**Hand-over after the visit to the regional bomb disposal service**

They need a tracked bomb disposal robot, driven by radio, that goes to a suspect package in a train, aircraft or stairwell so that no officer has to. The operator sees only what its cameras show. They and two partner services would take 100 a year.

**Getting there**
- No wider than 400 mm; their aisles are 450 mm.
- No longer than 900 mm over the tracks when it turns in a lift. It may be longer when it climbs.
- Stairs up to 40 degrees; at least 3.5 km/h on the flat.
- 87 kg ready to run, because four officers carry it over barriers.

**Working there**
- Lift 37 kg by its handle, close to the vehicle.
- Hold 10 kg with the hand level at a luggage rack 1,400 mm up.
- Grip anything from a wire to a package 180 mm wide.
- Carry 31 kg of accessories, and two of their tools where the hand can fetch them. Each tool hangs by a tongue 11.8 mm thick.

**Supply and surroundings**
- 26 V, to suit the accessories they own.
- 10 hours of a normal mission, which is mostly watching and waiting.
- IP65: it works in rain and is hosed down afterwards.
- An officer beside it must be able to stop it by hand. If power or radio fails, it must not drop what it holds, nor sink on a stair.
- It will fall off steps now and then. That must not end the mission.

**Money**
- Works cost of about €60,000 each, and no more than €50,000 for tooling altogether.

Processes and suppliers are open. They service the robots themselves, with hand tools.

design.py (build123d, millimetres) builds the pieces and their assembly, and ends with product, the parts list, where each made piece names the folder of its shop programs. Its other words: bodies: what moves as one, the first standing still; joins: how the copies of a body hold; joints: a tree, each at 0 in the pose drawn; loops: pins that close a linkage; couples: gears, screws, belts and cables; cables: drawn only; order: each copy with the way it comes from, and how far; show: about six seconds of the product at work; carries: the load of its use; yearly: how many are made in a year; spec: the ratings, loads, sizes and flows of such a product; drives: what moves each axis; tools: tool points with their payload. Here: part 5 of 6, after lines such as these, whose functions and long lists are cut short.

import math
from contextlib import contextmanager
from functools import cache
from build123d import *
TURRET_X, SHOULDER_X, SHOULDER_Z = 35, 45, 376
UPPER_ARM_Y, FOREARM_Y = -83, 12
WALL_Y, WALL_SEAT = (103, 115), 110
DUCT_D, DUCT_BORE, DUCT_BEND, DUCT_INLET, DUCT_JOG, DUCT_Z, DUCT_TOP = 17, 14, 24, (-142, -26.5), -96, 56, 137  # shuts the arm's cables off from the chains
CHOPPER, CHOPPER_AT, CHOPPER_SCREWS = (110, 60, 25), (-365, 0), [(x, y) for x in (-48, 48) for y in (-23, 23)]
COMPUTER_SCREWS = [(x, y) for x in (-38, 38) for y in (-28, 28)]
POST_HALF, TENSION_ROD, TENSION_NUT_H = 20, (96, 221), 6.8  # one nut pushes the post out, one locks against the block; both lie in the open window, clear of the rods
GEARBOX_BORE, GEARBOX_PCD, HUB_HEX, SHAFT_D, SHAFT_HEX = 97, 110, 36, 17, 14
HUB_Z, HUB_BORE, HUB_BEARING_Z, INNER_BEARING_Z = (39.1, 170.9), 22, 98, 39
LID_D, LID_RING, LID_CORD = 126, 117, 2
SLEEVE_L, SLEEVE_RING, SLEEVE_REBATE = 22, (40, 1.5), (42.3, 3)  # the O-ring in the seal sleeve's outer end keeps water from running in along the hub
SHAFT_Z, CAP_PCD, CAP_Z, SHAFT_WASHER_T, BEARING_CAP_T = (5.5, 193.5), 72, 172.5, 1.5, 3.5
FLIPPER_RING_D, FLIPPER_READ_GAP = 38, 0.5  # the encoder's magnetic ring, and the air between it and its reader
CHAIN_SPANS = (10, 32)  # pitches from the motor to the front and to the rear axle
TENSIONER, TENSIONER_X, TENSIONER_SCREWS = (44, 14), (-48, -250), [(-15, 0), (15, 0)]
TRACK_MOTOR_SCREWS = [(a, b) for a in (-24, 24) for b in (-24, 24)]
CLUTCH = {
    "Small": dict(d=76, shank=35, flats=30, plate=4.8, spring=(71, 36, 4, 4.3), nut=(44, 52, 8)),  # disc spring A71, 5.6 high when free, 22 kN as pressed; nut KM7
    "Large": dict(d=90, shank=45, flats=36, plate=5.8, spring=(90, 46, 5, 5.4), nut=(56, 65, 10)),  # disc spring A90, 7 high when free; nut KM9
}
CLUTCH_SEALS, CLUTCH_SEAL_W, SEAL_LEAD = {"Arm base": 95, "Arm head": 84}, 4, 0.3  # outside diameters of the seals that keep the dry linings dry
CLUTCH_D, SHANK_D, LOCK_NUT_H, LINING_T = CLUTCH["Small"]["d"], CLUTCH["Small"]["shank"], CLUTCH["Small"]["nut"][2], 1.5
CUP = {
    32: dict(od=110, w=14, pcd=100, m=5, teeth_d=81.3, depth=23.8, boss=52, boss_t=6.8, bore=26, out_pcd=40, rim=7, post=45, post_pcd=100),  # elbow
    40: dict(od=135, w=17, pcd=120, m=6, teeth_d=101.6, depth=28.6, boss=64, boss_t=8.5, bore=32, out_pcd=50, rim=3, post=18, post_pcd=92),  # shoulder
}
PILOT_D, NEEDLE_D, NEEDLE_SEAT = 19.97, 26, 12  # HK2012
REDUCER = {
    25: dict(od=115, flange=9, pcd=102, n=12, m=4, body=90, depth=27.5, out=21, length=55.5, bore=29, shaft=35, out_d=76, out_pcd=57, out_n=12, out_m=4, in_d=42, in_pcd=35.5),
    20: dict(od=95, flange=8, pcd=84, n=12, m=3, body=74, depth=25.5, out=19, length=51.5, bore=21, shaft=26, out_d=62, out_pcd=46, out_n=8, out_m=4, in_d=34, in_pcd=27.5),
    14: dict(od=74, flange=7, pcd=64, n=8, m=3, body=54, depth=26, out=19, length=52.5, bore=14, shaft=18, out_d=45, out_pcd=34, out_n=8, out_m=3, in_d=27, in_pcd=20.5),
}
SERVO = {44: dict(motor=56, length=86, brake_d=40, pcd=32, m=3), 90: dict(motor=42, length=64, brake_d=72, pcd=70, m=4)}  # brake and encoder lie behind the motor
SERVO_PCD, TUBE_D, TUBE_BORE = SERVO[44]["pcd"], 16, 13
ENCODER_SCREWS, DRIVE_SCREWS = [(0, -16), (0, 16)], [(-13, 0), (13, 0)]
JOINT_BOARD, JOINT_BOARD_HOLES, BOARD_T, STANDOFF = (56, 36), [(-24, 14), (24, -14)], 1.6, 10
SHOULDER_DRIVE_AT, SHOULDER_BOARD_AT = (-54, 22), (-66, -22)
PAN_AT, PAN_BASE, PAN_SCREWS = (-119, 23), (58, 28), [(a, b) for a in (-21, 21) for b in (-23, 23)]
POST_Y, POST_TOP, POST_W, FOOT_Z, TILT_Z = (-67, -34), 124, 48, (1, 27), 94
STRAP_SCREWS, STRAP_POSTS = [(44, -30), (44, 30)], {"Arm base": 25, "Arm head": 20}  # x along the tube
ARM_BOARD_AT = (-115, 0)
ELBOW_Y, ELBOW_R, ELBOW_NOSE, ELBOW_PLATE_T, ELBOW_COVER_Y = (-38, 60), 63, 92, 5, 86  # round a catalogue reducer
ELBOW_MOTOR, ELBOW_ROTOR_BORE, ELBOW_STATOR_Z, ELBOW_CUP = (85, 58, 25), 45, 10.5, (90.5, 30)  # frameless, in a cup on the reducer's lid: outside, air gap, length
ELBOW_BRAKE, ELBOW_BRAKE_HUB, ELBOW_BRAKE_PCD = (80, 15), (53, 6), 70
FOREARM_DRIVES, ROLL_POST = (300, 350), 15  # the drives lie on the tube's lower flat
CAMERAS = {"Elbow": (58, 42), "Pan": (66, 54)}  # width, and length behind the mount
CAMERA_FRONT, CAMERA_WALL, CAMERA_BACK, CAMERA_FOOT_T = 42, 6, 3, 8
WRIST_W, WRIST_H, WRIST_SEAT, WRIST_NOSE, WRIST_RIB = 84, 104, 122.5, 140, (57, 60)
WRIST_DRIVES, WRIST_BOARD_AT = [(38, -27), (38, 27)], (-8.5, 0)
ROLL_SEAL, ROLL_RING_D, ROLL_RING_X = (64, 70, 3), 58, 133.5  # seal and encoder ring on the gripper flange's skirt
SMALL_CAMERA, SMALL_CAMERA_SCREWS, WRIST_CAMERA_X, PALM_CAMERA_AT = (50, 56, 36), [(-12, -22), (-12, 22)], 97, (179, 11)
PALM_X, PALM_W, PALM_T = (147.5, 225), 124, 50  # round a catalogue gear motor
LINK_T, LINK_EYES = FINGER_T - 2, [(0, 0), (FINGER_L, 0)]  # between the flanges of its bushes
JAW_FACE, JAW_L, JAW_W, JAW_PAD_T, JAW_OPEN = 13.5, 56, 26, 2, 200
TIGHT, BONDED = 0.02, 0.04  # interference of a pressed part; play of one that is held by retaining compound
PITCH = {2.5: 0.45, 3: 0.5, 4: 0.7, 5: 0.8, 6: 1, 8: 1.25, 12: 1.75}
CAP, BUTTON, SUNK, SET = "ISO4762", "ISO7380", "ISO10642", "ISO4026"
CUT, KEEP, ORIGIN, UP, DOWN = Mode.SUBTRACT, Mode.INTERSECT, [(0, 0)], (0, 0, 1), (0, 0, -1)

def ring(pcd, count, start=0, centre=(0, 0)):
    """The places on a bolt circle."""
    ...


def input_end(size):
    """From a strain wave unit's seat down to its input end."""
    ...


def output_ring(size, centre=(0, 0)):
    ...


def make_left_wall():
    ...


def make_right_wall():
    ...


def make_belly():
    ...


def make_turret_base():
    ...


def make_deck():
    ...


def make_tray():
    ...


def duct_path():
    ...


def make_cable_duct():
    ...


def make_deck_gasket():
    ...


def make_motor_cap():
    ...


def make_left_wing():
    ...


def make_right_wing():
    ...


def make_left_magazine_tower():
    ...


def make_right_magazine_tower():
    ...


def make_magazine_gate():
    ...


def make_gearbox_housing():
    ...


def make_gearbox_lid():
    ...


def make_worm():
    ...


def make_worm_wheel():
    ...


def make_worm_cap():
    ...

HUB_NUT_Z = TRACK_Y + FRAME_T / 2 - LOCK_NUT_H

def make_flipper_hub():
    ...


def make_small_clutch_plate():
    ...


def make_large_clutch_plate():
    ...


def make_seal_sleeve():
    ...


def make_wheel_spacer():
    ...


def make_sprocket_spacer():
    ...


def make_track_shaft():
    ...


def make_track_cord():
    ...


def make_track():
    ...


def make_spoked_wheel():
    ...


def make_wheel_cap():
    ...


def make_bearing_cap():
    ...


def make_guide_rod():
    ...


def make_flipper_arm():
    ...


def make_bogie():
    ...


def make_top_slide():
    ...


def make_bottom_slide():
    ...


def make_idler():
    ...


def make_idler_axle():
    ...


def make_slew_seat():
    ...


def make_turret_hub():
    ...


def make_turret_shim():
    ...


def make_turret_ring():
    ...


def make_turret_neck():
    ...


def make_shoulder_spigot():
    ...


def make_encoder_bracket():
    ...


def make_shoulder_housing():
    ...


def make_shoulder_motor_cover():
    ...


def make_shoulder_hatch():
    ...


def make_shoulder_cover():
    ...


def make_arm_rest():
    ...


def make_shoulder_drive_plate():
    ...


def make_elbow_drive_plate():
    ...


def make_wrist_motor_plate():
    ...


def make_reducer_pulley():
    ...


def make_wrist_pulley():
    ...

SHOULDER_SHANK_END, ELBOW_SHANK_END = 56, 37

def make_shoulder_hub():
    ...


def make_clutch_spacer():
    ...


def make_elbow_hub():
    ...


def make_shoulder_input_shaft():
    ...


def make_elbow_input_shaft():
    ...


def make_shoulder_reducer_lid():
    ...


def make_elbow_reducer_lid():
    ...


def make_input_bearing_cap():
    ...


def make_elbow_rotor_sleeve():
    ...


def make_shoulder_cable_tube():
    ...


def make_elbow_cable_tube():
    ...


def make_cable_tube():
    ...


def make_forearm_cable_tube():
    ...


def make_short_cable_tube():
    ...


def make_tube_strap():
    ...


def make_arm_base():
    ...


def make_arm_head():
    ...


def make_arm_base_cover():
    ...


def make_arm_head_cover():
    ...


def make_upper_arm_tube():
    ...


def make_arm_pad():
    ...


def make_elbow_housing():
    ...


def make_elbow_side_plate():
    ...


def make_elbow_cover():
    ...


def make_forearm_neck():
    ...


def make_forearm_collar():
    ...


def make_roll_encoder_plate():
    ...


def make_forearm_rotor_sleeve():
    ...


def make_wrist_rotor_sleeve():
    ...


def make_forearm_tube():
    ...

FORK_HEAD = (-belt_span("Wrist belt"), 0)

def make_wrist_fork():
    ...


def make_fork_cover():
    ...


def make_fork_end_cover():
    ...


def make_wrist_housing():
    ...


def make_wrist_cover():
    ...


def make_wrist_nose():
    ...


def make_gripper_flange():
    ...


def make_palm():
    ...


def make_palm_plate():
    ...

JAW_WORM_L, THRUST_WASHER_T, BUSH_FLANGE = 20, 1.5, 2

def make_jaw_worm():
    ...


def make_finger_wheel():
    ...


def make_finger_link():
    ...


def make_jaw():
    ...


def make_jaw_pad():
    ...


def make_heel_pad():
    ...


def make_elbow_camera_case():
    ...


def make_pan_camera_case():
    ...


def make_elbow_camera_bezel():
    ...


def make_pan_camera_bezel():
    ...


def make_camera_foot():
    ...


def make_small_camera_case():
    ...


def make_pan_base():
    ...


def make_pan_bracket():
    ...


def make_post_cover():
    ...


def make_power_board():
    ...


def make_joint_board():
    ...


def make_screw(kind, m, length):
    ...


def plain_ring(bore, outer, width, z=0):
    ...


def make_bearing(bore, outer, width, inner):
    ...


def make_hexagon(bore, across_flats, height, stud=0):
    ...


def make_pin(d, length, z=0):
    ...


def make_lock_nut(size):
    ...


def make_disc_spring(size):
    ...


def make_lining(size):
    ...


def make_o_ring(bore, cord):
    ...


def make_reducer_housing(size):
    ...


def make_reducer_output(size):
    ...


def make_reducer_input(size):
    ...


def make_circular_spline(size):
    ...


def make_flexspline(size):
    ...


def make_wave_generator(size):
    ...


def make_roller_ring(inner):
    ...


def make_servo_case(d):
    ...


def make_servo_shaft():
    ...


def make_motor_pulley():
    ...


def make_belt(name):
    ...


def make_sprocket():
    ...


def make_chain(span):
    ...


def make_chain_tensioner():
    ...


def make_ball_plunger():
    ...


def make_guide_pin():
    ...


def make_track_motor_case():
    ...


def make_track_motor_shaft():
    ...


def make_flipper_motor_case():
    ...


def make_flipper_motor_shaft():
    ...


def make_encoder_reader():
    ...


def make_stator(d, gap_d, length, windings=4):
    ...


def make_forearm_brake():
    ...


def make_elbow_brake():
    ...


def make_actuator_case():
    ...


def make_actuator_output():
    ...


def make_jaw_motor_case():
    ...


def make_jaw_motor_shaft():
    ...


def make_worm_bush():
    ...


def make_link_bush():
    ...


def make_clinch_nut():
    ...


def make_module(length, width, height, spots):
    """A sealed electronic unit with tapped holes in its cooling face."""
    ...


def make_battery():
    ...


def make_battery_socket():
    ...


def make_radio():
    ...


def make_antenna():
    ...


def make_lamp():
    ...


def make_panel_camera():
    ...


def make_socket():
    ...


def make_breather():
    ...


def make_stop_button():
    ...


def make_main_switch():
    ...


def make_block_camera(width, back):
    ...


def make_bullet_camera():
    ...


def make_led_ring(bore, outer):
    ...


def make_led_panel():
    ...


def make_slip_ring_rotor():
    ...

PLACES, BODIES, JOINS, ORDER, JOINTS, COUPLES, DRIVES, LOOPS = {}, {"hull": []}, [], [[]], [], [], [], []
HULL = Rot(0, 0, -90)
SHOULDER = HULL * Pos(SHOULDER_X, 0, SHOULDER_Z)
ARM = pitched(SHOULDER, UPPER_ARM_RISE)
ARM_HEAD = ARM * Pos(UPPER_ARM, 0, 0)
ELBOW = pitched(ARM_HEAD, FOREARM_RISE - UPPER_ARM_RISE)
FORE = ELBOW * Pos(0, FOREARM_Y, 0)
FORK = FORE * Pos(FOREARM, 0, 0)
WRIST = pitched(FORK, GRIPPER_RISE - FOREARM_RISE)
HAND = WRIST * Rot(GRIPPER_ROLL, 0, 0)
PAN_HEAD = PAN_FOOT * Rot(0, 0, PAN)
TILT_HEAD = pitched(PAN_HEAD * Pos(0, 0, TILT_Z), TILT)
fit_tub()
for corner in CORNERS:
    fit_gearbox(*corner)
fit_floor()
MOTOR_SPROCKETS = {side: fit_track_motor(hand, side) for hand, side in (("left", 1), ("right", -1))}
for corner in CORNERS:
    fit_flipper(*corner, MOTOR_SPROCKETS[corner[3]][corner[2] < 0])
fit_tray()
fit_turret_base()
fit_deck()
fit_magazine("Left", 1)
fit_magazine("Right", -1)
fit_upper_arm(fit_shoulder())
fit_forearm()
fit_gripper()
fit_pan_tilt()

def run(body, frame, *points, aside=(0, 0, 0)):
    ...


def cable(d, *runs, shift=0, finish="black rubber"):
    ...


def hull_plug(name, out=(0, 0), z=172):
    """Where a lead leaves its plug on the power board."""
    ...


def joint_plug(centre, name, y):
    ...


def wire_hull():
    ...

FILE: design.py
def wire_shoulder():
    x, across, high = TURRET_X, (0, 1, 0), UP
    plug = lambda name: joint_plug(SHOULDER_BOARD_AT, name, 72.5 if name in ("power in", "power on", "drive") else 66.5)
    duct = [tuple(edge @ t) for edge in duct_path().wire().order_edges() for t in ((0, 0.5) if edge.length > 20 else (0,))]
    trunk = (run("hull", HULL, *duct, (x, 0, DUCT_TOP + 2), aside=across),
             run("turret", HULL, (x, 0, 200), (x, 0, 255), (x + 3, -5, 283), aside=across),
             run("turret", SHOULDER, (-14, -8, -71), (-26, -11, -59), (-50, -17, -35), (-68, -21.5, -17), aside=across),
             run("turret", SHOULDER, (-84, -19, -12), (-95, -6, -22), aside=(0.7, 0.7, 0)), run("turret", SHOULDER, (-99, 14, -34), (-100, 34, -40), (-102, 50, -42), aside=(0.8, 0, -0.6)))
    cable(6, run("hull", HULL, hull_plug("arm", (8, 0), 169), (-144.5, -24, 165)), *trunk, run("turret", SHOULDER, (-101, 68, -38), (-97, 84, -27), (-85, 85, -14), plug("power in")), shift=2.2)
    cable(4, run("hull", HULL, hull_plug("arm data"), (-146, 12, 177), (-141, -14, 176), (-142, -27, 166)), *trunk, run("turret", SHOULDER, (-104, 64, -43), (-99, 78, -44), (-87, 77, -39), plug("data in")), shift=-3.2, finish="grey rubber")
    arm = (run("turret", SHOULDER, (-24, 81, -4), (-6, 75, 0), (0, 60, 0), (0, 40, 0), aside=high),
           run("upper arm", ARM, (0, 20, 0), (0, -80, 0), (0.5, -95, 0), (8, -105, 0), (21, -108, 0), (42, -99, 0), (64, -86, 0), (110, UPPER_ARM_Y, 0), aside=high),
           run("upper arm", ARM_HEAD, (-230, UPPER_ARM_Y, 0), (-185, -81, 0), aside=high))
    cable(6, run("turret", SHOULDER, plug("power on"), (-62, 85, -8), (-46, 87, -5)), *arm, run("upper arm", ARM_HEAD, (-156, -72, 8), (-135, -75, 12), arm_plug("power in")), shift=2.2)
    cable(4, run("turret", SHOULDER, plug("data on"), (-60, 78, -32), (-42, 83, -17)), *arm, run("upper arm", ARM_HEAD, (-156, -80, -9), (-138, -84, -13), arm_plug("data in")), shift=-3.2, finish="grey rubber")
    for d, *points in ((4, plug("drive"), (-55, 79.5, -2), (-56, 75.5, 9), (-56, 62.5, 14)),  # drive's supply
                       (2.5, plug("control"), (-51, 74.5, -28), (-48, 75.5, 0), (-47, 71.5, 11), (-46, 62.5, 14)),  # its CAN and stop line
                       (4, (-68, 62.5, 30), (-70, 69, 44), (-69, 61, 60), (-69, 45, 66), (-69, 26, 66), (-72, 12, 63), (-79, 4, 58)),  # motor and brake
                       (2, (-14, 54.5, -14), (-24, 59.5, -24), (-31, 68.5, -27), (-38, 71.5, -25), plug("encoder")),  # encoder
                       (3, plug("radio"), (-96, 69.5, -19), (-104, 60, -12), (-120, 55, 0), (-134, 55, 11), (-140, 60, 16), (-140, 67, 16))):  # radio
        cable(d, run("turret", SHOULDER, *points))
    cable(2.5, run("turret", SHOULDER, plug("camera"), (-46, 71.5, -3), (-74, 69, 2), (-92, 66, 12), (-100, 57, 45), (-110, 52, 72), (-117, 41, 80), (-119, 30, 80), (PAN_AT[0], 24, 87), (*PAN_AT, 95)),  # pan, tilt and their camera
          run("pan", PAN_HEAD, (0, 0, -8), (0, 0, 8), (0, -2.2, 13.3), (0, -7.5, 15.5), (0, -16, 15.5), (0, -38, 15.5), (0, -46, 17), (0, -56, 26), (0, -62, 60), (0, -64, TILT_Z - 8), (0, -57, TILT_Z)),
          run("tilt", TILT_HEAD, (0, -44, 0), (0, -27, 0)))


def arm_plug(name):
    return joint_plug(ARM_BOARD_AT, name, -91 if "power" in name else -97)


def wrist_plug(name):
    return joint_plug(WRIST_BOARD_AT, name, -21 if name in ("power in", "power on", "drive") else -26)


def through_elbow(plug, lane, x, z):
    """From a plug of the arm head's board, under the cover at z = lane, and through the elbow's cable tube at x, z."""
    px, py, pz = arm_plug(plug)
    return (run("upper arm", ARM_HEAD, (px, py, pz), (px + 5, py + 12, pz), (px + 20, py + 16, (pz + lane) / 2), (-58, -94, lane), (-40, -104, lane), (-21, -108, lane),
                (x - 8, -104, (z + lane) / 2), (x - 0.5, -94, z), (x, -80, z), (x, -40, z)), run("elbow", ELBOW, (x, 30, z), (x, 54, z)))


def wire_arm():
    across, high, head = (0, 1, 0), UP, FORK_HEAD[0]
    neck = (run("elbow", ELBOW, (62, 50, 0), (65, 32, 0), (78, 16, 0), (102, 12, 0), (120, 12, 0), aside=high), run("forearm", FORE, (170, 0, 0), (240, 0, 0), aside=high))
    loop = run("forearm", FORE, (300, 0, 4), (345, 0, 14), (368, 0, 0), (345, 0, -10), (308, 0, -12), (296, 0, -27), aside=across)  # it takes the twist, and reaches out of the tube
    fork = (run("forearm", FORK, (head - 26, 4, 24), (head - 12, 18, 29), (head - 9, 37, 30), (head - 6, 54, 29), (head + 6, 64, 26), (head + 30, 66, 19), (-40, 66, 4), (-13, 68, 0), (0, 56, 0), aside=high),
            run("wrist", WRIST, (0, 30, 0), (0, -6, 0), aside=high))
    # Power, and CAN with the stop line, go from drive to drive
    cable(6, *through_elbow("power on", 2, 0, 3), run("elbow", ELBOW, (4, 67, 3), (16, 75, 3), (30.5, 77, 3)))
    cable(2.5, *through_elbow("control", -9, 4, -1.8), run("elbow", ELBOW, (8, 66, -4), (18, 74, -6), (30.5, 76, -6)))
    cable(5, run("elbow", ELBOW, (58, 71, 3.3)), *neck, loop, shift=3.3)
    cable(2.5, run("elbow", ELBOW, (58, 71, -4.8)), *neck, loop, shift=-4.8)
    cable(4, run("forearm", FORE, (310, 2, -27), (318, 2, -20), (332, 2, -20), (340, 2, -27)))
    cable(2.5, run("forearm", FORE, (310, -3, -27), (318, -3, -20), (332, -3, -20), (340, -3, -27)))
    cable(4, run("forearm", FORE, (360, 2, -27), (372, 2, -16), (382, 2, 10), (398, 2, 23)), *fork, run("wrist", WRIST, (-4, -15, 4), (-13, -17, 9), wrist_plug("power in")), shift=2.8)
    # The data cable runs unbroken from the arm head's board to the wrist's
    cable(4, *through_elbow("data on", -4, 0, -3.6), run("elbow", ELBOW, (6, 63, -6), (22, 66, -9), (42, 65, -8), (56, 60, -2)), *neck,
          run("forearm", FORE, (280, 6, 2), (320, 9, -4), (360, 9, 6), (396, 4, 15)), *fork, run("wrist", WRIST, (-4, -15, -4), (-16, -19, -10), wrist_plug("data in")), shift=-1.4, finish="grey rubber")
    cable(2.5, *through_elbow("camera", 8, -4, -1.8), run("elbow", ELBOW, (-5, 61, 3), (-5, 62, 13), (-4, 58.3, 23), (-3, 57.3, 35), (-1, 51, 46), (0, 40, 49.5), (0, 26, 50), (0, 15, 52.5), (0, 12, 60), (0, 12, 75)))  # elbow camera
    cable(3.5, run("elbow", ELBOW, (44, 71, 10), (48, 59, 16), (62, 54, 24), (75, 44, 22), (70, 34, 16), (56, 33, 12), (41, 33, 10)))  # elbow motor, with a loop to lift the cover
    cable(2, run("elbow", ELBOW, (44, 71, -11), (50, 59, -18), (64, 55, -27), (75, 47, -22), (62, 45, -14), (38, 45, -11)))  # elbow brake
    cable(2, run("elbow", ELBOW, (-20, 50, 0), (-20, 58, 0), (-17, 68, -8), (0, 74, -18), (20, 76, -14), (30.5, 76, -12)))  # elbow encoder
    cable(2.5, run("forearm", FORE, (290, 10, -27), (305, 20, -16), (350, 26, -8), (362, 27, 4), (340, 28, 10), (250, 33, 2), (220, 33, 0), (208, 33, 0), (199, 30, 0)))  # forearm motor; these leads are plugged before the tube slides home
    cable(2, run("forearm", FORE, (290, -10, -27), (305, -20, -16), (350, -26, -8), (362, -27, 2), (340, -28, 10), (250, -22, 22), (226, -19, 22), (219, -18, 20)))  # forearm brake
    cable(2, run("forearm", FORE, (286, 4, -27), (300, 13, -14), (350, 17, -6), (358, 17, 12), (330, 16, 18), (280, 14, -4), (250, 8, -17), (236, 6, -16)))  # forearm encoder
    cable(3.5, run("forearm", FORE, (356, -10, -27), (346, -14, -16), (300, -14, -6), (284, -14, 8), (304, -14, 22), (370, -13, 16), (395, -12, 0)), run("forearm", FORK, (head - 22, -8, -4)))  # wrist motor and brake
    for d, *points in ((2.5, wrist_plug("drive"), (8, -16, 16), (20, -19, 21), (27, -30, 24)),  # supply of the gripper roll's drive
                       (2.5, wrist_plug("power on"), (-4, -15, 12), (10, -16, 2), (22, -19, -16), (27, -30, -24)),  # and of the jaws'
                       (2, wrist_plug("control"), (10, -21, -16), (19, -23, -17), (25, -30, -17)),  # their CAN and stop line
                       (2, (32, -30, -16), (32, -24, -8), (32, -24, 8), (32, -30, 16)),
                       (2.5, (44, -30, 36), (49, -20, 39), (60, -16, 39.5), (73, -10, 40), (80, -3, 35), (80, 0, 25)),  # roll motor
                       (2, (40, -30, 32), (46, -17, 36), (58, -13, 39.5), (65, -8, 39), (67.5, -2, 34), (67.5, 0, 25)),  # roll brake
                       (2, wrist_plug("camera"), (20, -19, 18), (32, -15, 36), (44, -14, 42.5), (60, -14, 43), (74, -10, 44), (81, -6, 51), (81, -6, 61), (91, -6, 63)),  # wrist camera
                       (1.5, wrist_plug("encoder"), (20, -21, 2), (28, -20, 22), (44, -18, 40), (58, -17.5, 42.5), (80, -18, 42), (124, -12, 42), (132, -4, 39), (134, 0, 36)),  # gripper roll encoder
                       (2.5, (46, -30, -18), (48, -16, -6), (50, -7, -2), (57, -2.5, -2.5)),  # jaw motor, to the slip ring
                       (2, wrist_plug("data on"), (-2, -18, -16), (16, -15, -12), (38, -13, 0), (50, -7, 2.5), (57, -2.5, 2.5))):  # to the slip ring
        cable(d, run("wrist", WRIST, *points))
    cable(2.5, run("gripper", HAND, (143.5, 0, -3), (147.5, 0, -3)))  # jaw motor
    cable(2, run("gripper", HAND, (143.5, 0, 3), (145.4, 0, 8), (145.6, 0, 17), (147.5, 0.5, 22.3), (152, 2, 23.7), (159, 4, 23.8), (163, 5, 28), (164, 5, 33), (173, 5, 35)))  # gripper camera


def wire_lamps():
    for body, frame, name in (("elbow", FORE * Pos(0, 0, ELBOW_R + CAMERA_FOOT_T + CAMERAS["Elbow"][0] / 2) * Rot(90, 0, 0), "Elbow"), ("tilt", TILT_HEAD, "Pan")):
        y = CAMERAS[name][0] / 2 - 8.5
        cable(1.2, run(body, frame, (CAMERA_FRONT, -y, 0), (CAMERA_FRONT + 9, -y, 0)))  # from the camera block to its LED ring
    for body, frame in (("wrist", WRIST * Pos(WRIST_CAMERA_X, 0, WRIST_H / 2)), ("gripper", HAND * Pos(*PALM_CAMERA_AT, PALM_T / 2))):
        cable(1.2, run(body, frame, (18, 7, 18), (19, 11, 18), (25, 14, 18)))  # from the bullet camera to its LED panel


# Rails. Battery, 26 V, 80 A: both packs, each with its own fuse and 10 mm2 leads, to the contactor's 80 A fuse.
#   Drive bus, 26 V, 80 A, 110 A for two seconds: from the contactor by 16 mm2 to the power board's screw terminals. Each branch has a blade fuse there:
#     tracks 30 A each (24 A rated, 53 A peak; XT60, 4 mm2), flippers and turret 10 A each (5.5 A; XT30, 1 mm2), arm and brake chopper 15 A each (XT30, 2.5 mm2).
#     At their joints' speeds the arm's drives draw 14 A together. Each joint board passes 10 A on through a fuse, for the thinner cables beyond.
#   Braking current charges the packs; when they are full or cut off, the chopper holds the bus at 30 V and heats the belly (200 W down a stair).
#   Logic, 26 V, 5 A fuse (3.5 A on empty packs, on paired contacts): behind the main switch, to computer, lamps and the contactor's coil. The computer feeds hull cameras and sockets.
#   Arm logic, 26 V, 2 A fuse (1.2 A on two contacts): in the data cable, to radio, arm cameras and joint boards, which make 3.3 V for their encoders.
# Each motor has its own drive, which also reads its encoder and lifts its brake: flippers, tracks and turret on the tray; shoulder on its drive plate;
#   elbow in its cover; forearm roll and wrist in the forearm tube; gripper roll and jaws on the wrist cover; pan and tilt within their actuators.
#   The absolute encoders of shoulder and gripper roll go to their joint boards; those of flippers, turret, elbow and forearm roll to their drives.
# Commands: radio, Ethernet, shoulder's joint board, data cable, power board, computer. From there one CAN bus runs over the power board to the
#   control plug of each hull drive, and up the data cable; each joint board's control plug takes it to the drives beyond. 120 ohms end it on the
#   power board and on the wrist's board, whose switch alone is closed. At 500 kbit/s it bears stubs of 5 m; the longest is 0.9. The joint boards run on a crystal.
# Pictures: four coaxial cores reach the computer's video encoder in the data cable. Each joint board gives the first core that comes in to its camera
#   socket, and passes the others on one place up: so the pan camera has core 1 at the shoulder's board, the elbow camera core 2 at the arm head's,
#   the wrist camera core 3 at the wrist's, and the gripper camera core 4, with its supply, from that board's onward plug through the slip ring.
# Start: the computer switches the precharge on, which a timer on the board ends within a second; when it reads the bus as full, it closes the contactor.
# Stop: the button's first contact feeds the contactor's coil and the precharge; its second passes the computer's enable line on to the safe torque off
#   line, which goes with CAN to every drive. The brakes then close. If the link is lost the computer drops that line, and with it the contactor, whose
#   mirror contact it watches; the bus is then dead.
# Cables are of the torsion kind, and are tied only at their ends: the turret's twist spreads over 600 of free run, the forearm's over 450. Below the
#   tray the arm's pair lies in a shut duct. Ties, edge guards and plugs' housings aren't drawn
wire_hull()
wire_shoulder()
wire_arm()
wire_lamps()


def copies(name, piece):
    return [at * piece for at in PLACES[name]]


if __name__ == "__main__":
    assembly = Compound(children=[
        *copies("Left wall", make_left_wall()),  # Left wall
        *copies("Right wall", make_right_wall()),  # Right wall
        *copies("Belly", make_belly()),  # Belly
        *copies("Turret base", make_turret_base()),  # Turret base
        *copies("Deck", make_deck()),  # Deck
        *copies("Tray", make_tray()),  # Tray
        *copies("Deck gasket", make_deck_gasket()),  # Deck gasket
        *copies("Cable duct", make_cable_duct()),  # Cable duct
        *copies("Motor cap", make_motor_cap()),  # Motor cap
        *copies("Left wing", make_left_wing()),  # Left wing
        *copies("Right wing", make_right_wing()),  # Right wing
        *copies("Left magazine tower", make_left_magazine_tower()),  # Left magazine tower
        *copies("Right magazine tower", make_right_magazine_tower()),  # Right magazine tower
        *copies("Magazine gate", make_magazine_gate()),  # Magazine gate
        *copies("Gearbox housing", make_gearbox_housing()),  # Gearbox housing
        *copies("Gearbox lid", make_gearbox_lid()),  # Gearbox lid
        *copies("Worm", make_worm()),  # Worm
        *copies("Worm wheel", make_worm_wheel()),  # Worm wheel
        *copies("Worm cap", make_worm_cap()),  # Worm cap
        *copies("Flipper hub", make_flipper_hub()),  # Flipper hub
        *copies("Small clutch plate", make_small_clutch_plate()),  # Small clutch plate
        *copies("Large clutch plate", make_large_clutch_plate()),  # Large clutch plate
        *copies("Seal sleeve", make_seal_sleeve()),  # Seal sleeve
        *copies("Wheel spacer", make_wheel_spacer()),  # Wheel spacer
        *copies("Sprocket spacer", make_sprocket_spacer()),  # Sprocket spacer
        *copies("Track shaft", make_track_shaft()),  # Track shaft
        *copies("Track", make_track()),  # Track
        *copies("Track cord", make_track_cord()),  # Track cord
        *copies("Spoked wheel", make_spoked_wheel()),  # Spoked wheel
        *copies("Wheel cap", make_wheel_cap()),  # Wheel cap
        *copies("Bearing cap", make_bearing_cap()),  # Bearing cap
        *copies("Guide rod", make_guide_rod()),  # Guide rod
        *copies("Flipper arm", make_flipper_arm()),  # Flipper arm
        *copies("Bogie", make_bogie()),  # Bogie
        *copies("Top slide", make_top_slide()),  # Top slide
        *copies("Bottom slide", make_bottom_slide()),  # Bottom slide
        *copies("Idler", make_idler()),  # Idler
        *copies("Idler axle", make_idler_axle()),  # Idler axle
        *copies("Turret ring", make_turret_ring()),  # Turret ring
        *copies("Slew seat", make_slew_seat()),  # Slew seat
        *copies("Turret hub", make_turret_hub()),  # Turret hub
        *copies("Turret shim", make_turret_shim()),  # Turret shim
        *copies("Turret neck", make_turret_neck()),  # Turret neck
        *copies("Shoulder spigot", make_shoulder_spigot()),  # Shoulder spigot
        *copies("Encoder bracket", make_encoder_bracket()),  # Encoder bracket
        *copies("Shoulder housing", make_shoulder_housing()),  # Shoulder housing
        *copies("Shoulder hatch", make_shoulder_hatch()),  # Shoulder hatch
        *copies("Shoulder motor cover", make_shoulder_motor_cover()),  # Shoulder motor cover
        *copies("Shoulder cover", make_shoulder_cover()),  # Shoulder cover
        *copies("Arm rest", make_arm_rest()),  # Arm rest
        *copies("Shoulder drive plate", make_shoulder_drive_plate()),  # Shoulder drive plate
        *copies("Elbow drive plate", make_elbow_drive_plate()),  # Elbow drive plate
        *copies("Wrist motor plate", make_wrist_motor_plate()),  # Wrist motor plate
        *copies("Reducer pulley", make_reducer_pulley()),  # Reducer pulley
        *copies("Wrist pulley", make_wrist_pulley()),  # Wrist pulley
        *copies("Shoulder hub", make_shoulder_hub()),  # Shoulder hub
        *copies("Clutch spacer", make_clutch_spacer()),  # Clutch spacer
        *copies("Elbow hub", make_elbow_hub()),  # Elbow hub
        *copies("Shoulder input shaft", make_shoulder_input_shaft()),  # Shoulder input shaft
        *copies("Elbow input shaft", make_elbow_input_shaft()),  # Elbow input shaft
        *copies("Shoulder reducer lid", make_shoulder_reducer_lid()),  # Shoulder reducer lid
        *copies("Elbow reducer lid", make_elbow_reducer_lid()),  # Elbow reducer lid
        *copies("Input bearing cap", make_input_bearing_cap()),  # Input bearing cap
        *copies("Elbow rotor sleeve", make_elbow_rotor_sleeve()),  # Elbow rotor sleeve
        *copies("Shoulder cable tube", make_shoulder_cable_tube()),  # Shoulder cable tube
        *copies("Elbow cable tube", make_elbow_cable_tube()),  # Elbow cable tube
        *copies("Cable tube", make_cable_tube()),  # Cable tube
        *copies("Forearm cable tube", make_forearm_cable_tube()),  # Forearm cable tube
        *copies("Short cable tube", make_short_cable_tube()),  # Short cable tube
        *copies("Tube strap", make_tube_strap()),  # Tube strap
        *copies("Arm base", make_arm_base()),  # Arm base
        *copies("Arm base cover", make_arm_base_cover()),  # Arm base cover
        *copies("Arm head", make_arm_head()),  # Arm head
        *copies("Arm head cover", make_arm_head_cover()),  # Arm head cover
        *copies("Upper arm tube", make_upper_arm_tube()),  # Upper arm tube
        *copies("Arm pad", make_arm_pad()),  # Arm pad
        *copies("Elbow housing", make_elbow_housing()),  # Elbow housing
        *copies("Elbow side plate", make_elbow_side_plate()),  # Elbow side plate
        *copies("Elbow cover", make_elbow_cover()),  # Elbow cover
        *copies("Forearm neck", make_forearm_neck()),  # Forearm neck
        *copies("Forearm collar", make_forearm_collar()),  # Forearm collar
        *copies("Roll encoder plate", make_roll_encoder_plate()),  # Roll encoder plate
        *copies("Forearm rotor sleeve", make_forearm_rotor_sleeve()),  # Forearm rotor sleeve
        *copies("Wrist rotor sleeve", make_wrist_rotor_sleeve()),  # Wrist rotor sleeve
        *copies("Forearm tube", make_forearm_tube()),  # Forearm tube
        *copies("Wrist fork", make_wrist_fork()),  # Wrist fork
        *copies("Fork cover", make_fork_cover()),  # Fork cover
        *copies("Fork end cover", make_fork_end_cover()),  # Fork end cover
        *copies("Wrist housing", make_wrist_housing()),  # Wrist housing
        *copies("Wrist cover", make_wrist_cover()),  # Wrist cover
        *copies("Wrist nose", make_wrist_nose()),  # Wrist nose
        *copies("Gripper flange", make_gripper_flange()),  # Gripper flange
        *copies("Palm", make_palm()),  # Palm
        *copies("Palm plate", make_palm_plate()),  # Palm plate
        *copies("Jaw worm", make_jaw_worm()),  # Jaw worm
        *copies("Finger wheel", make_finger_wheel()),  # Finger wheel
        *copies("Finger link", make_finger_link()),  # Finger link
        *copies("Jaw", make_jaw()),  # Jaw
        *copies("Jaw pad", make_jaw_pad()),  # Jaw pad
        *copies("Heel pad", make_heel_pad()),  # Heel pad
        *copies("Elbow camera case", make_elbow_camera_case()),  # Elbow camera case
        *copies("Pan camera case", make_pan_camera_case()),  # Pan camera case
        *copies("Elbow camera bezel", make_elbow_camera_bezel()),  # Elbow camera bezel
        *copies("Pan camera bezel", make_pan_camera_bezel()),  # Pan camera bezel
        *copies("Camera foot", make_camera_foot()),  # Camera foot
        *copies("Small camera case", make_small_camera_case()),  # Small camera case
        *copies("Pan base", make_pan_base()),  # Pan base
        *copies("Pan bracket", make_pan_bracket()),  # Pan bracket
        *copies("Post cover", make_post_cover()),  # Post cover
        *copies("Power board", make_power_board()),  # Power board
        *copies("Joint board", make_joint_board()),  # Joint board
        *copies("Bearing 6001 inner ring", make_bearing(12, 28, 8, True)),  # Bearing 6001 inner ring
        *copies("Bearing 6001 outer ring", make_bearing(12, 28, 8, False)),  # Bearing 6001 outer ring
        *copies("Bearing 6809 inner ring", make_bearing(45, 58, 7, True)),  # Bearing 6809 inner ring
        *copies("Bearing 6809 outer ring", make_bearing(45, 58, 7, False)),  # Bearing 6809 outer ring
        *copies("Bearing 6906 inner ring", make_bearing(30, 47, 9, True)),  # Bearing 6906 inner ring
        *copies("Bearing 6906 outer ring", make_bearing(30, 47, 9, False)),  # Bearing 6906 outer ring
        *copies("Bearing 6908 inner ring", make_bearing(40, 62, 12, True)),  # Bearing 6908 inner ring
        *copies("Bearing 6908 outer ring", make_bearing(40, 62, 12, False)),  # Bearing 6908 outer ring
        *copies("Bearing 7202 inner ring", make_bearing(15, 35, 11, True)),  # Bearing 7202 inner ring
        *copies("Bearing 7202 outer ring", make_bearing(15, 35, 11, False)),  # Bearing 7202 outer ring
        *copies("Needle bearing", plain_ring(SHAFT_D, 23, 12)),  # Needle bearing
        *copies("Track shaft seal", plain_ring(SHAFT_D, 23, 3)),  # Track shaft seal
        *copies("Hub seal", plain_ring(47, 62, 7)),  # Hub seal
        *copies("Shoulder clutch seal", plain_ring(CLUTCH["Large"]["d"], CLUTCH_SEALS["Arm base"], CLUTCH_SEAL_W)),  # Shoulder clutch seal
        *copies("Elbow clutch seal", plain_ring(CLUTCH_D, CLUTCH_SEALS["Arm head"], CLUTCH_SEAL_W)),  # Elbow clutch seal
        *copies("Roll seal", plain_ring(*ROLL_SEAL)),  # Roll seal
        *copies("Pilot bearing", plain_ring(20, NEEDLE_D, NEEDLE_SEAT)),  # Pilot bearing
        *copies("Lid O-ring", make_o_ring(LID_RING, LID_CORD)),  # Lid O-ring
        *copies("Sleeve O-ring", make_o_ring(*SLEEVE_RING)),  # Sleeve O-ring
        *copies("Flipper clutch lining", make_lining("Small")),  # Flipper clutch lining
        *copies("Elbow clutch lining", make_lining("Small")),  # Elbow clutch lining
        *copies("Shoulder clutch lining", make_lining("Large")),  # Shoulder clutch lining
        *copies("Small clutch spring", make_disc_spring("Small")),  # Small clutch spring
        *copies("Small lock nut", make_lock_nut("Small")),  # Small lock nut
        *copies("Large clutch spring", make_disc_spring("Large")),  # Large clutch spring
        *copies("Large lock nut", make_lock_nut("Large")),  # Large lock nut
        *copies("Tension rod", make_pin(8, TENSION_ROD[1] - TENSION_ROD[0], TENSION_ROD[0] - TENSION_ROD[1])),  # Tension rod
        *copies("Tension nut", make_hexagon(8, 13, TENSION_NUT_H)),  # Tension nut
        *copies("Duct nut", make_hexagon(3, 5.5, 2.4)),  # Duct nut
        *copies("Clinch nut", make_clinch_nut()),  # Clinch nut
        *copies("Wheel washer", plain_ring(6.4, 18, 1.6)),  # Wheel washer
        *copies("Sprocket", make_sprocket()),  # Sprocket
        *copies("Front chain", make_chain(CHAIN_SPANS[0])),  # Front chain
        *copies("Rear chain", make_chain(CHAIN_SPANS[1])),  # Rear chain
        *copies("Chain tensioner", make_chain_tensioner()),  # Chain tensioner
        *copies("Shaft washer", plain_ring(SHAFT_D + 0.2, 30, SHAFT_WASHER_T)),  # Shaft washer
        *copies("Ball plunger", make_ball_plunger()),  # Ball plunger
        *copies("Breather", make_breather()),  # Breather
        *copies("Guide pin", make_guide_pin()),  # Guide pin
        *copies("Track motor case", make_track_motor_case()),  # Track motor case
        *copies("Track motor shaft", make_track_motor_shaft()),  # Track motor shaft
        *copies("Flipper motor case", make_flipper_motor_case()),  # Flipper motor case
        *copies("Flipper motor shaft", make_flipper_motor_shaft()),  # Flipper motor shaft
        *copies("Flipper encoder reader", plain_ring(FLIPPER_RING_D + 2 * FLIPPER_READ_GAP, 56.9, 3)),  # Flipper encoder reader
        *copies("Flipper encoder ring", plain_ring(30 + TIGHT + BONDED, FLIPPER_RING_D, 3)),  # Flipper encoder ring
        *copies("Joint encoder reader", make_encoder_reader()),  # Joint encoder reader
        *copies("Joint encoder ring", plain_ring(TUBE_D - TIGHT, 23.6, 8)),  # Joint encoder ring
        *copies("Roll encoder reader", plain_ring(ROLL_SEAL[0] + 0.5, 75, 3)),  # Roll encoder reader
        *copies("Roll encoder ring", plain_ring(ROLL_RING_D + BONDED, ROLL_SEAL[0] - 0.5, 3)),  # Roll encoder ring
        *copies("Reducer 25 housing", make_reducer_housing(25)),  # Reducer 25 housing
        *copies("Reducer 25 output", make_reducer_output(25)),  # Reducer 25 output
        *copies("Reducer 25 input", make_reducer_input(25)),  # Reducer 25 input
        *copies("Reducer 20 housing", make_reducer_housing(20)),  # Reducer 20 housing
        *copies("Reducer 20 output", make_reducer_output(20)),  # Reducer 20 output
        *copies("Reducer 20 input", make_reducer_input(20)),  # Reducer 20 input
        *copies("Reducer 14 housing", make_reducer_housing(14)),  # Reducer 14 housing
        *copies("Reducer 14 output", make_reducer_output(14)),  # Reducer 14 output
        *copies("Reducer 14 input", make_reducer_input(14)),  # Reducer 14 input
        *copies("Circular spline 32", make_circular_spline(32)),  # Circular spline 32
        *copies("Flexspline 32", make_flexspline(32)),  # Flexspline 32
        *copies("Wave generator 32", make_wave_generator(32)),  # Wave generator 32
        *copies("Circular spline 40", make_circular_spline(40)),  # Circular spline 40
        *copies("Flexspline 40", make_flexspline(40)),  # Flexspline 40
        *copies("Wave generator 40", make_wave_generator(40)),  # Wave generator 40
        *copies("Crossed roller outer ring", make_roller_ring(False)),  # Crossed roller outer ring
        *copies("Crossed roller inner ring", make_roller_ring(True)),  # Crossed roller inner ring
        *copies("Servo motor 44 case", make_servo_case(44)),  # Servo motor 44 case
        *copies("Servo motor 44 shaft", make_servo_shaft()),  # Servo motor 44 shaft
        *copies("Servo motor 90 case", make_servo_case(90)),  # Servo motor 90 case
        *copies("Servo motor 90 shaft", make_servo_shaft()),  # Servo motor 90 shaft
        *copies("Motor pulley", make_motor_pulley()),  # Motor pulley
        *copies("Turret belt", make_belt("Turret belt")),  # Turret belt
        *copies("Shoulder belt", make_belt("Shoulder belt")),  # Shoulder belt
        *copies("Wrist belt", make_belt("Wrist belt")),  # Wrist belt
        *copies("Elbow motor stator", make_stator(*ELBOW_MOTOR, 6)),  # Elbow motor stator
        *copies("Elbow motor rotor", plain_ring(ELBOW_ROTOR_BORE, ELBOW_MOTOR[1] - 1, 16, 4.5)),  # Elbow motor rotor
        *copies("Forearm motor stator", make_stator(60, 41, 20)),  # Forearm motor stator
        *copies("Forearm motor rotor", plain_ring(33, 40, 12, 4)),  # Forearm motor rotor
        *copies("Gripper motor stator", make_stator(50, 33, 16)),  # Gripper motor stator
        *copies("Gripper motor rotor", plain_ring(26, 32, 9, 3.5)),  # Gripper motor rotor
        *copies("Elbow brake magnet", make_elbow_brake()),  # Elbow brake magnet
        *copies("Elbow brake hub", plain_ring(ELBOW_ROTOR_BORE, *ELBOW_BRAKE_HUB)),  # Elbow brake hub
        *copies("Forearm brake magnet", make_forearm_brake()),  # Forearm brake magnet
        *copies("Forearm brake hub", plain_ring(33, 40, 10)),  # Forearm brake hub
        *copies("Gripper brake magnet", plain_ring(32.4, 50, 9)),  # Gripper brake magnet
        *copies("Gripper brake hub", plain_ring(26, 32, 7, 2)),  # Gripper brake hub
        *copies("Slip ring stator", plain_ring(5.2, 12.4, 78)),  # Slip ring stator
        *copies("Slip ring rotor", make_slip_ring_rotor()),  # Slip ring rotor

        *copies("Jaw motor case", make_jaw_motor_case()),  # Jaw motor case
        *copies("Jaw motor shaft", make_jaw_motor_shaft()),  # Jaw motor shaft
        *copies("Camera actuator case", make_actuator_case()),  # Camera actuator case
        *copies("Camera actuator output", make_actuator_output()),  # Camera actuator output
        *copies("Link bush", make_link_bush()),  # Link bush
        *copies("Wheel dowel", make_pin(4, LINK_T)),  # Wheel dowel
        *copies("Palm pin", make_pin(6, PALM_T)),  # Palm pin
        *copies("Jaw pin", make_pin(6, JAW_W)),  # Jaw pin
        *copies("Worm bush", make_worm_bush()),  # Worm bush
        *copies("Thrust washer", plain_ring(8, 16, THRUST_WASHER_T)),  # Thrust washer
        *copies("Board standoff", make_hexagon(3, 5.5, STANDOFF)),  # Board standoff
        *copies("Shoulder strap post", make_hexagon(3, 5.5, STRAP_POSTS["Arm base"], 6)),  # Shoulder strap post
        *copies("Elbow strap post", make_hexagon(3, 5.5, STRAP_POSTS["Arm head"], 6)),  # Elbow strap post
        *copies("Shoulder plate post", make_hexagon(4, 7, CUP[40]["post"], 6)),  # Shoulder plate post
        *copies("Elbow plate post", make_hexagon(4, 7, CUP[32]["post"], 6)),  # Elbow plate post
        *copies("Encoder post", make_hexagon(3, 5.5, ROLL_POST, 8)),  # Encoder post
        *copies("Servo drive", make_module(35, 30, 12, DRIVE_SCREWS)),  # Servo drive
        *copies("Contactor", make_module(44, 32, 30, DRIVE_SCREWS)),  # Contactor
        *copies("Brake chopper", make_module(*CHOPPER, CHOPPER_SCREWS)),  # Brake chopper
        *copies("Main computer", make_module(90, 70, 24, COMPUTER_SCREWS)),  # Main computer
        *copies("Battery", make_battery()),  # Battery
        *copies("Battery socket", make_battery_socket()),  # Battery socket
        *copies("Radio", make_radio()),  # Radio
        *copies("Antenna", make_antenna()),  # Antenna
        *copies("Lamp", make_lamp()),  # Lamp
        *copies("Panel camera", make_panel_camera()),  # Panel camera
        *copies("Accessory socket", make_socket()),  # Accessory socket
        *copies("Socket nut", make_hexagon(20, 24, 4)),  # Socket nut
        *copies("Stop button", make_stop_button()),  # Stop button
        *copies("Main switch", make_main_switch()),  # Main switch
        *copies("Switch nut", make_hexagon(16, 19, 4)),  # Switch nut
        *copies("Elbow camera", make_block_camera(*CAMERAS["Elbow"])),  # Elbow camera
        *copies("Pan camera", make_block_camera(*CAMERAS["Pan"])),  # Pan camera
        *copies("Bullet camera", make_bullet_camera()),  # Bullet camera
        *copies("Elbow LED ring", make_led_ring(38, 50)),  # Elbow LED ring
        *copies("Pan LED ring", make_led_ring(46, 58)),  # Pan LED ring
        *copies("LED panel", make_led_panel()),  # LED panel
        *copies("Countersunk screw M3x6", make_screw(SUNK, 3, 6)),  # Countersunk screw M3x6
        *copies("Countersunk screw M3x8", make_screw(SUNK, 3, 8)),  # Countersunk screw M3x8
        *copies("Countersunk screw M3x10", make_screw(SUNK, 3, 10)),  # Countersunk screw M3x10
        *copies("Countersunk screw M3x12", make_screw(SUNK, 3, 12)),  # Countersunk screw M3x12
        *copies("Countersunk screw M4x10", make_screw(SUNK, 4, 10)),  # Countersunk screw M4x10
        *copies("Countersunk screw M5x12", make_screw(SUNK, 5, 12)),  # Countersunk screw M5x12
        *copies("Countersunk screw M5x20", make_screw(SUNK, 5, 20)),  # Countersunk screw M5x20
        *copies("Countersunk screw M6x16", make_screw(SUNK, 6, 16)),  # Countersunk screw M6x16
        *copies("Set screw M5x8", make_screw(SET, 5, 8)),  # Set screw M5x8
        *copies("Set screw M5x12", make_screw(SET, 5, 12)),  # Set screw M5x12
        *copies("Cap screw M3x8", make_screw(CAP, 3, 8)),  # Cap screw M3x8
        *copies("Cap screw M3x10", make_screw(CAP, 3, 10)),  # Cap screw M3x10
        *copies("Cap screw M3x14", make_screw(CAP, 3, 14)),  # Cap screw M3x14
        *copies("Cap screw M3x20", make_screw(CAP, 3, 20)),  # Cap screw M3x20
        *copies("Cap screw M3x25", make_screw(CAP, 3, 25)),  # Cap screw M3x25
        *copies("Cap screw M3x30", make_screw(CAP, 3, 30)),  # Cap screw M3x30
        *copies("Cap screw M3x45", make_screw(CAP, 3, 45)),  # Cap screw M3x45
        *copies("Cap screw M4x6", make_screw(CAP, 4, 6)),  # Cap screw M4x6
        *copies("Cap screw M4x10", make_screw(CAP, 4, 10)),  # Cap screw M4x10
        *copies("Cap screw M4x12", make_screw(CAP, 4, 12)),  # Cap screw M4x12
        *copies("Cap screw M4x14", make_screw(CAP, 4, 14)),  # Cap screw M4x14
        *copies("Cap screw M4x25", make_screw(CAP, 4, 25)),  # Cap screw M4x25
        *copies("Cap screw M4x45", make_screw(CAP, 4, 45)),  # Cap screw M4x45
        *copies("Cap screw M5x12", make_screw(CAP, 5, 12)),  # Cap screw M5x12
        *copies("Cap screw M5x14", make_screw(CAP, 5, 14)),  # Cap screw M5x14
        *copies("Cap screw M5x16", make_screw(CAP, 5, 16)),  # Cap screw M5x16
        *copies("Cap screw M5x30", make_screw(CAP, 5, 30)),  # Cap screw M5x30
        *copies("Cap screw M6x16", make_screw(CAP, 6, 16)),  # Cap screw M6x16
        *copies("Cap screw M6x20", make_screw(CAP, 6, 20)),  # Cap screw M6x20
        *copies("Cap screw M6x30", make_screw(CAP, 6, 30)),  # Cap screw M6x30
        *copies("Button screw M3x5", make_screw(BUTTON, 3, 5)),  # Button screw M3x5
        *copies("Button screw M3x8", make_screw(BUTTON, 3, 8)),  # Button screw M3x8
        *copies("Button screw M3x10", make_screw(BUTTON, 3, 10)),  # Button screw M3x10
        *copies("Button screw M4x8", make_screw(BUTTON, 4, 8)),  # Button screw M4x8
        *copies("Button screw M4x10", make_screw(BUTTON, 4, 10)),  # Button screw M4x10
        *copies("Button screw M4x16", make_screw(BUTTON, 4, 16)),  # Button screw M4x16
        *copies("Button screw M4x25", make_screw(BUTTON, 4, 25)),  # Button screw M4x25
        *copies("Button screw M5x10", make_screw(BUTTON, 5, 10)),  # Button screw M5x10
        *copies("Button screw M5x12", make_screw(BUTTON, 5, 12)),  # Button screw M5x12
        *copies("Button screw M6x12", make_screw(BUTTON, 6, 12)),  # Button screw M6x12
    ])


# ======================================================================== product

ALU, STRONG, SHEET, PROFILE = "aluminium 6061-T6", "aluminium 7075-T6", "aluminium 5052-H32", "aluminium 6063-T6"
ALLOY, STAINLESS, HARD_STAINLESS, BRONZE, ACETAL = "alloy steel 42CrMo4", "stainless steel 304", "stainless steel 420", "phosphor bronze", "acetal (POM)"
SATIN, WARM, DULL, GREY, BLACK = [colour + " anodised aluminium" for colour in ("#c6c8ca", "#c4beb6", "#969594", "#787b7f", "#232425")]
STEEL = "bright steel"


def made(name, material, finish, **more):
    return {name: {"folder": name.lower().replace(" ", "_"), "material": material, "finish": finish, **more}}


def bought(text, material, finish, grams, **more):
    return {"bought": text, "material": material, "finish": finish, "grams": grams, **more}


def thread(d, pitch, z0, z1, male=True, at=(0, 0)):
    return {"male": male, "d": d, "pitch": pitch, "from": [*at, z0], "to": [*at, z1]}


def threads(m, spots, z0, z1):
    return [thread(m, PITCH[m], z0, z1, False, spot) for spot in spots]


def output_threads(size):
    u = REDUCER[size]
    return threads(u["out_m"], output_ring(size), u["out"], u["out"] - 1.5 * u["out_m"] - 1)


def servo_threads(d):
    return threads(SERVO[d]["m"], ring(SERVO[d]["pcd"], 4, 45), 0, -7)


def post_threads(m, length):
    return [thread(m, PITCH[m], 0, -6), thread(m, PITCH[m], length, length - 10, False)]


def input_threads(size):
    return threads(3, ring(REDUCER[size]["in_pcd"], 6), -input_end(size), 5 - input_end(size))


product = {
    "name": "Bomb disposal robot",
    "yearly": 100,
    "pieces": {
        **made("Left wall", ALU, BLACK),
        **made("Right wall", ALU, BLACK),
        **made("Belly", SHEET, BLACK),
        **made("Turret base", ALU, BLACK),
        **made("Deck", ALU, BLACK),
        **made("Tray", SHEET, SATIN),
        **made("Deck gasket", "rubber NBR", "black rubber"),
        **made("Cable duct", "PA12", "black plastic"),
        **made("Motor cap", ALU, BLACK),
        **made("Left wing", SHEET, DULL),
        **made("Right wing", SHEET, DULL),
        **made("Left magazine tower", ALU, BLACK),
        **made("Right magazine tower", ALU, BLACK),
        **made("Magazine gate", SHEET, SATIN),
        **made("Gearbox housing", ALU, SATIN),
        **made("Gearbox lid", ALU, BLACK),
        **made("Worm", ALLOY, STEEL),
        **made("Worm cap", STRONG, SATIN),
        **made("Flipper hub", ALLOY, STEEL, threads=[thread(SHANK_D, 1.5, 51, 61), thread(SHANK_D, 1.5, HUB_NUT_Z - 1, HUB_Z[1])]),
        **made("Small clutch plate", ALLOY, STEEL),
        **made("Large clutch plate", HARD_STAINLESS, STEEL),
        **made("Seal sleeve", STAINLESS, STEEL),
        **made("Wheel spacer", STAINLESS, STEEL),
        **made("Sprocket spacer", ALU, SATIN),
        **made("Track shaft", ALLOY, STEEL),
        **made("Track", "rubber NR", "black rubber"),
        **made("Spoked wheel", ALU, WARM),
        **made("Wheel cap", STRONG, WARM),
        **made("Bearing cap", ALU, WARM),
        **made("Guide rod", HARD_STAINLESS, STEEL),
        **made("Flipper arm", STRONG, WARM),
        **made("Bogie", STRONG, WARM),
        **made("Top slide", ACETAL, "grey plastic"),
        **made("Bottom slide", ACETAL, "black plastic"),
        **made("Idler", ALU, WARM),
        **made("Idler axle", STAINLESS, STEEL),
        **made("Slew seat", STRONG, WARM),
        **made("Turret hub", STRONG, SATIN),
        **made("Turret shim", HARD_STAINLESS, STEEL),
        **made("Turret ring", STRONG, BLACK),
        **made("Turret neck", ALU, BLACK),
        **made("Shoulder spigot", STRONG, SATIN),
        **made("Encoder bracket", SHEET, SATIN),
        **made("Shoulder housing", ALU, BLACK),
        **made("Shoulder hatch", SHEET, BLACK),
        **made("Shoulder motor cover", ALU, BLACK),
        **made("Shoulder cover", ALU, WARM),
        **made("Arm rest", "PA12", "black plastic"),
        **made("Shoulder drive plate", SHEET, SATIN),
        **made("Elbow drive plate", SHEET, SATIN),
        **made("Wrist motor plate", SHEET, SATIN),
        **made("Reducer pulley", ALU, SATIN),
        **made("Wrist pulley", ALU, SATIN),
        **made("Shoulder hub", ALLOY, STEEL, threads=[thread(CLUTCH["Large"]["shank"], 1.5, SHOULDER_SHANK_END - 13, SHOULDER_SHANK_END)]),
        **made("Clutch spacer", STRONG, SATIN),
        **made("Elbow hub", ALLOY, STEEL, threads=[thread(SHANK_D, 1.5, ELBOW_SHANK_END - 11, ELBOW_SHANK_END)]),
        **made("Shoulder input shaft", ALLOY, STEEL),
        **made("Elbow input shaft", ALLOY, STEEL),
        **made("Shoulder reducer lid", ALU, SATIN),
        **made("Elbow reducer lid", ALU, SATIN),
        **made("Input bearing cap", ALU, SATIN),
        **made("Elbow rotor sleeve", ALU, SATIN),
        **made("Shoulder cable tube", PROFILE, "aluminium"),
        **made("Elbow cable tube", PROFILE, "aluminium"),
        **made("Cable tube", PROFILE, "aluminium"),
        **made("Forearm cable tube", PROFILE, "aluminium"),
        **made("Short cable tube", PROFILE, "aluminium"),
        **made("Tube strap", SHEET, SATIN),
        **made("Arm base", ALU, WARM),
        **made("Arm base cover", ALU, WARM),
        **made("Arm head", ALU, SATIN),
        **made("Arm head cover", ALU, SATIN),
        **made("Upper arm tube", PROFILE, SATIN),
        **made("Arm pad", ALU, SATIN),
        **made("Elbow housing", ALU, SATIN),
        **made("Elbow side plate", ALU, WARM),
        **made("Elbow cover", ALU, WARM),
        **made("Forearm neck", ALU, SATIN),
        **made("Forearm collar", ALU, SATIN),
        **made("Roll encoder plate", SHEET, SATIN),
        **made("Forearm rotor sleeve", ALU, SATIN),
        **made("Wrist rotor sleeve", ALU, SATIN),
        **made("Forearm tube", PROFILE, SATIN),
        **made("Wrist fork", ALU, SATIN),
        **made("Fork cover", ALU, SATIN),
        **made("Fork end cover", ALU, SATIN),
        **made("Wrist housing", ALU, SATIN),
        **made("Wrist cover", ALU, SATIN),
        **made("Wrist nose", ALU, SATIN),
        **made("Gripper flange", STRONG, SATIN),
        **made("Palm", STRONG, GREY),
        **made("Palm plate", STRONG, GREY),
        **made("Jaw worm", ALLOY, STEEL),
        **made("Finger link", STRONG, SATIN),
        **made("Jaw", STRONG, GREY),
        **made("Jaw pad", "rubber NBR", "black rubber"),
        **made("Heel pad", "rubber NBR", "black rubber"),
        **made("Elbow camera case", ALU, WARM),
        **made("Pan camera case", ALU, WARM),
        **made("Elbow camera bezel", ALU, SATIN),
        **made("Pan camera bezel", ALU, SATIN),
        **made("Camera foot", ALU, SATIN),
        **made("Small camera case", ALU, WARM),
        **made("Pan base", ALU, WARM),
        **made("Pan bracket", ALU, WARM),
        **made("Post cover", ALU, WARM),
        **made("Power board", "FR4", "green plastic"),
        **made("Joint board", "FR4", "green plastic"),
        "Bearing 6001 inner ring": {"bought": "BEARING 6001"},
        "Bearing 6001 outer ring": {"bought": "BEARING 6001"},
        "Bearing 6809 inner ring": bought("sealed ball bearing 6809, 45 x 58 x 7", "bearing steel", STEEL, 14),
        "Bearing 6809 outer ring": bought("sealed ball bearing 6809, 45 x 58 x 7", "bearing steel", STEEL, 26),
        "Bearing 6906 inner ring": bought("sealed ball bearing 6906, 30 x 47 x 9", "bearing steel", STEEL, 16),
        "Bearing 6906 outer ring": bought("sealed ball bearing 6906, 30 x 47 x 9", "bearing steel", STEEL, 29),
        "Bearing 6908 inner ring": bought("sealed ball bearing 6908, 40 x 62 x 12", "bearing steel", STEEL, 38),
        "Bearing 6908 outer ring": bought("sealed ball bearing 6908, 40 x 62 x 12", "bearing steel", STEEL, 72),
        "Bearing 7202 inner ring": bought("angular contact ball bearing 7202, 15 x 35 x 11", "bearing steel", STEEL, 16),
        "Bearing 7202 outer ring": bought("angular contact ball bearing 7202, 15 x 35 x 11", "bearing steel", STEEL, 30),
        "Needle bearing": bought("drawn cup needle bearing HK1712, 17 x 23 x 12", "bearing steel", STEEL, 12),
        "Track shaft seal": bought("shaft seal 17 x 23 x 3", "rubber NBR", "black rubber", 2),
        "Hub seal": bought("shaft seal 47 x 62 x 7, double lip", "rubber NBR", "black rubber", 15),
        "Shoulder clutch seal": bought("slim lip seal 90 x 95 x 4", "rubber NBR", "black rubber", 5),
        "Elbow clutch seal": bought("slim lip seal 76 x 84 x 4", "rubber NBR", "black rubber", 6),
        "Roll seal": bought("slim lip seal 64 x 70 x 3", "rubber NBR", "black rubber", 3),
        "Worm wheel": bought("throated worm wheel, module 2.5, 36 teeth, right hand, CuSn12Ni, bored and recessed by its maker", BRONZE, "bronze", 580),
        "Finger wheel": bought("throated worm wheel, module 1.5, 24 teeth, right hand, CuAl10Ni, bored by its maker", "aluminium bronze", "bronze", 60),
        "Track cord": bought("endless aramid cord fabric, 54 x 1, dipped for bonding, 30 kN", "fabric", "black fabric", 75),
        "Shaft washer": bought("dry-running plastic thrust washer 17 x 30 x 1.5", "filled PA6 with solid lubricant", "dark grey plastic", 1),
        "Chain tensioner": bought("spring chain tensioner for 06B, with grooved shoe, 20 of travel", "HDPE", "black plastic", 35, threads=threads(3, TENSIONER_SCREWS, 0, 7)),
        "Ball plunger": bought("stainless ball plunger M6 x 15, strong spring, 25 N", "stainless steel", STEEL, 2, threads=[thread(6, 1, 0, 15)]),
        "Breather": bought("pressure-equalising vent plug M8 with membrane, IP67", "stainless steel", STEEL, 9, threads=[thread(8, 1.25, 0, -6)]),
        "Guide pin": bought("tapered locating pin 10 x 26, with M5 stud", "stainless steel", STEEL, 12, threads=[thread(5, 0.8, 0, -9)]),
        "Pilot bearing": bought("drawn cup needle bearing HK2012, 20 x 26 x 12", "bearing steel", STEEL, 14),
        "Lid O-ring": {"bought": "ORING 117x2"},
        "Sleeve O-ring": {"bought": "ORING 40x1.5"},
        "Flipper clutch lining": bought("sintered friction lining for grease, 76 x 35.5 x 1.5", "sintered bronze", "bronze", 30),
        "Elbow clutch lining": bought("dry friction lining 76 x 35.5 x 1.5", "phenolic laminate", "brown plastic", 10),
        "Shoulder clutch lining": bought("dry friction lining 90 x 45.5 x 1.5", "phenolic laminate", "brown plastic", 14),
        "Small clutch spring": bought("disc spring DIN 2093 A71, 71 x 36 x 4", "spring steel", "blackened steel", 92),
        "Small lock nut": bought("self-locking shaft nut KM7, M35 x 1.5", "steel", STEEL, 80, threads=[thread(CLUTCH["Small"]["shank"], 1.5, 0, CLUTCH["Small"]["nut"][2], False)]),
        "Large clutch spring": bought("disc spring DIN 2093 A90, 90 x 46 x 5", "spring steel", "blackened steel", 184),
        "Large lock nut": bought("self-locking shaft nut KM9, M45 x 1.5", "steel", STEEL, 125, threads=[thread(CLUTCH["Large"]["shank"], 1.5, 0, CLUTCH["Large"]["nut"][2], False)]),
        "Tension rod": {"bought": f"ROD M8x{TENSION_ROD[1] - TENSION_ROD[0]}"},
        "Tension nut": {"bought": "ISO4032 M8"},
        "Duct nut": {"bought": "ISO4032 M3"},
        "Clinch nut": bought("blind self-clinching nut M5, closed end", "stainless steel", STEEL, 4, threads=[thread(5, 0.8, -1.4, 8, False)]),
        "Wheel washer": bought("large washer ISO 7093, M6", "stainless steel", STEEL, 3),
        "Sprocket": bought("sprocket 06B, 18 teeth, hexagon bore 14", "steel", STEEL, 120, threads=[{"male": False, "d": 5, "pitch": 0.8, "from": [0, 15, 11], "to": [0, 7, 11]}]),
        "Front chain": bought("roller chain 06B-1, 38 links", "steel", "blackened steel", 150),
        "Rear chain": bought("roller chain 06B-1, 82 links", "steel", "blackened steel", 320),
        "Track motor case": bought("brushless right-angle gear motor 24 V 500 W, 30 to 1, 41 N m, with spring brake and encoder", "aluminium", "black paint", 2900, threads=threads(6, TRACK_MOTOR_SCREWS, WALL_SEAT, WALL_SEAT - 13)),
        "Track motor shaft": bought("brushless right-angle gear motor 24 V 500 W, 30 to 1, 41 N m, with spring brake and encoder", "steel", STEEL, 65),
        "Flipper motor case": bought("brushless planetary gear motor 42 mm, 24 V 130 W, 90 rpm, 8 N m, with spring brake and encoder", "steel", "black paint", 820),
        "Flipper motor shaft": bought("brushless planetary gear motor 42 mm, 24 V 130 W, 90 rpm, 8 N m, with spring brake and encoder", "steel", STEEL, 13),
        "Flipper encoder reader": bought("magnetic ring encoder, absolute 14 bit, bore 30", "FR4", "green plastic", 5),
        "Flipper encoder ring": bought("magnetic ring encoder, absolute 14 bit, bore 30", "steel", "blackened steel", 9),
        "Joint encoder reader": bought("hollow shaft encoder, absolute 18 bit, with own bearings and push-on hub, bore 16", "aluminium", "black plastic", 18, threads=threads(3, ENCODER_SCREWS, 0, 6.5)),
        "Joint encoder ring": bought("hollow shaft encoder, absolute 18 bit, with own bearings and push-on hub, bore 16", "steel", STEEL, 10),
        "Roll encoder reader": bought("magnetic ring encoder, absolute 14 bit, bore 58", "FR4", "green plastic", 6),
        "Roll encoder ring": bought("magnetic ring encoder, absolute 14 bit, bore 58", "steel", "blackened steel", 11),
        "Reducer 25 housing": bought("strain wave reducer, high-torque hollow unit 25, 160 to 1, 87 N m, bore 29", "alloy steel", "grey steel", 1428),
        "Reducer 25 output": bought("strain wave reducer, high-torque hollow unit 25, 160 to 1, 87 N m, bore 29", "bearing steel", STEEL, 420, threads=output_threads(25)),
        "Reducer 25 input": bought("strain wave reducer, high-torque hollow unit 25, 160 to 1, 87 N m, bore 29", "alloy steel", STEEL, 200, threads=input_threads(25)),
        "Reducer 20 housing": bought("strain wave reducer, high-torque hollow unit 20, 160 to 1, 52 N m, bore 21", "alloy steel", "grey steel", 938),
        "Reducer 20 output": bought("strain wave reducer, high-torque hollow unit 20, 160 to 1, 52 N m, bore 21", "bearing steel", STEEL, 276, threads=output_threads(20)),
        "Reducer 20 input": bought("strain wave reducer, high-torque hollow unit 20, 160 to 1, 52 N m, bore 21", "alloy steel", STEEL, 120, threads=input_threads(20)),
        "Reducer 14 housing": bought("strain wave reducer, high-torque hollow unit 14, 100 to 1, 10 N m, bore 14", "alloy steel", "grey steel", 483),
        "Reducer 14 output": bought("strain wave reducer, high-torque hollow unit 14, 100 to 1, 10 N m, bore 14", "bearing steel", STEEL, 142, threads=output_threads(14)),
        "Reducer 14 input": bought("strain wave reducer, high-torque hollow unit 14, 100 to 1, 10 N m, bore 14", "alloy steel", STEEL, 74, threads=input_threads(14)),
        "Circular spline 32": bought("strain wave reducer, high-torque cup component set 32, 160 to 1, 178 N m, with hollow wave generator and friction shim", "cast iron", "grey steel", 445),
        "Flexspline 32": bought("strain wave reducer, high-torque cup component set 32, 160 to 1, 178 N m, with hollow wave generator and friction shim", "alloy steel", STEEL, 178),
        "Wave generator 32": bought("strain wave reducer, high-torque cup component set 32, 160 to 1, 178 N m, with hollow wave generator and friction shim", "bearing steel", STEEL, 250),
        "Circular spline 40": bought("strain wave reducer, high-torque cup component set 40, 160 to 1, 382 N m, with hollow wave generator and friction shim", "cast iron", "grey steel", 850),
        "Flexspline 40": bought("strain wave reducer, high-torque cup component set 40, 160 to 1, 382 N m, with hollow wave generator and friction shim", "alloy steel", STEEL, 340),
        "Wave generator 40": bought("strain wave reducer, high-torque cup component set 40, 160 to 1, 382 N m, with hollow wave generator and friction shim", "bearing steel", STEEL, 480),
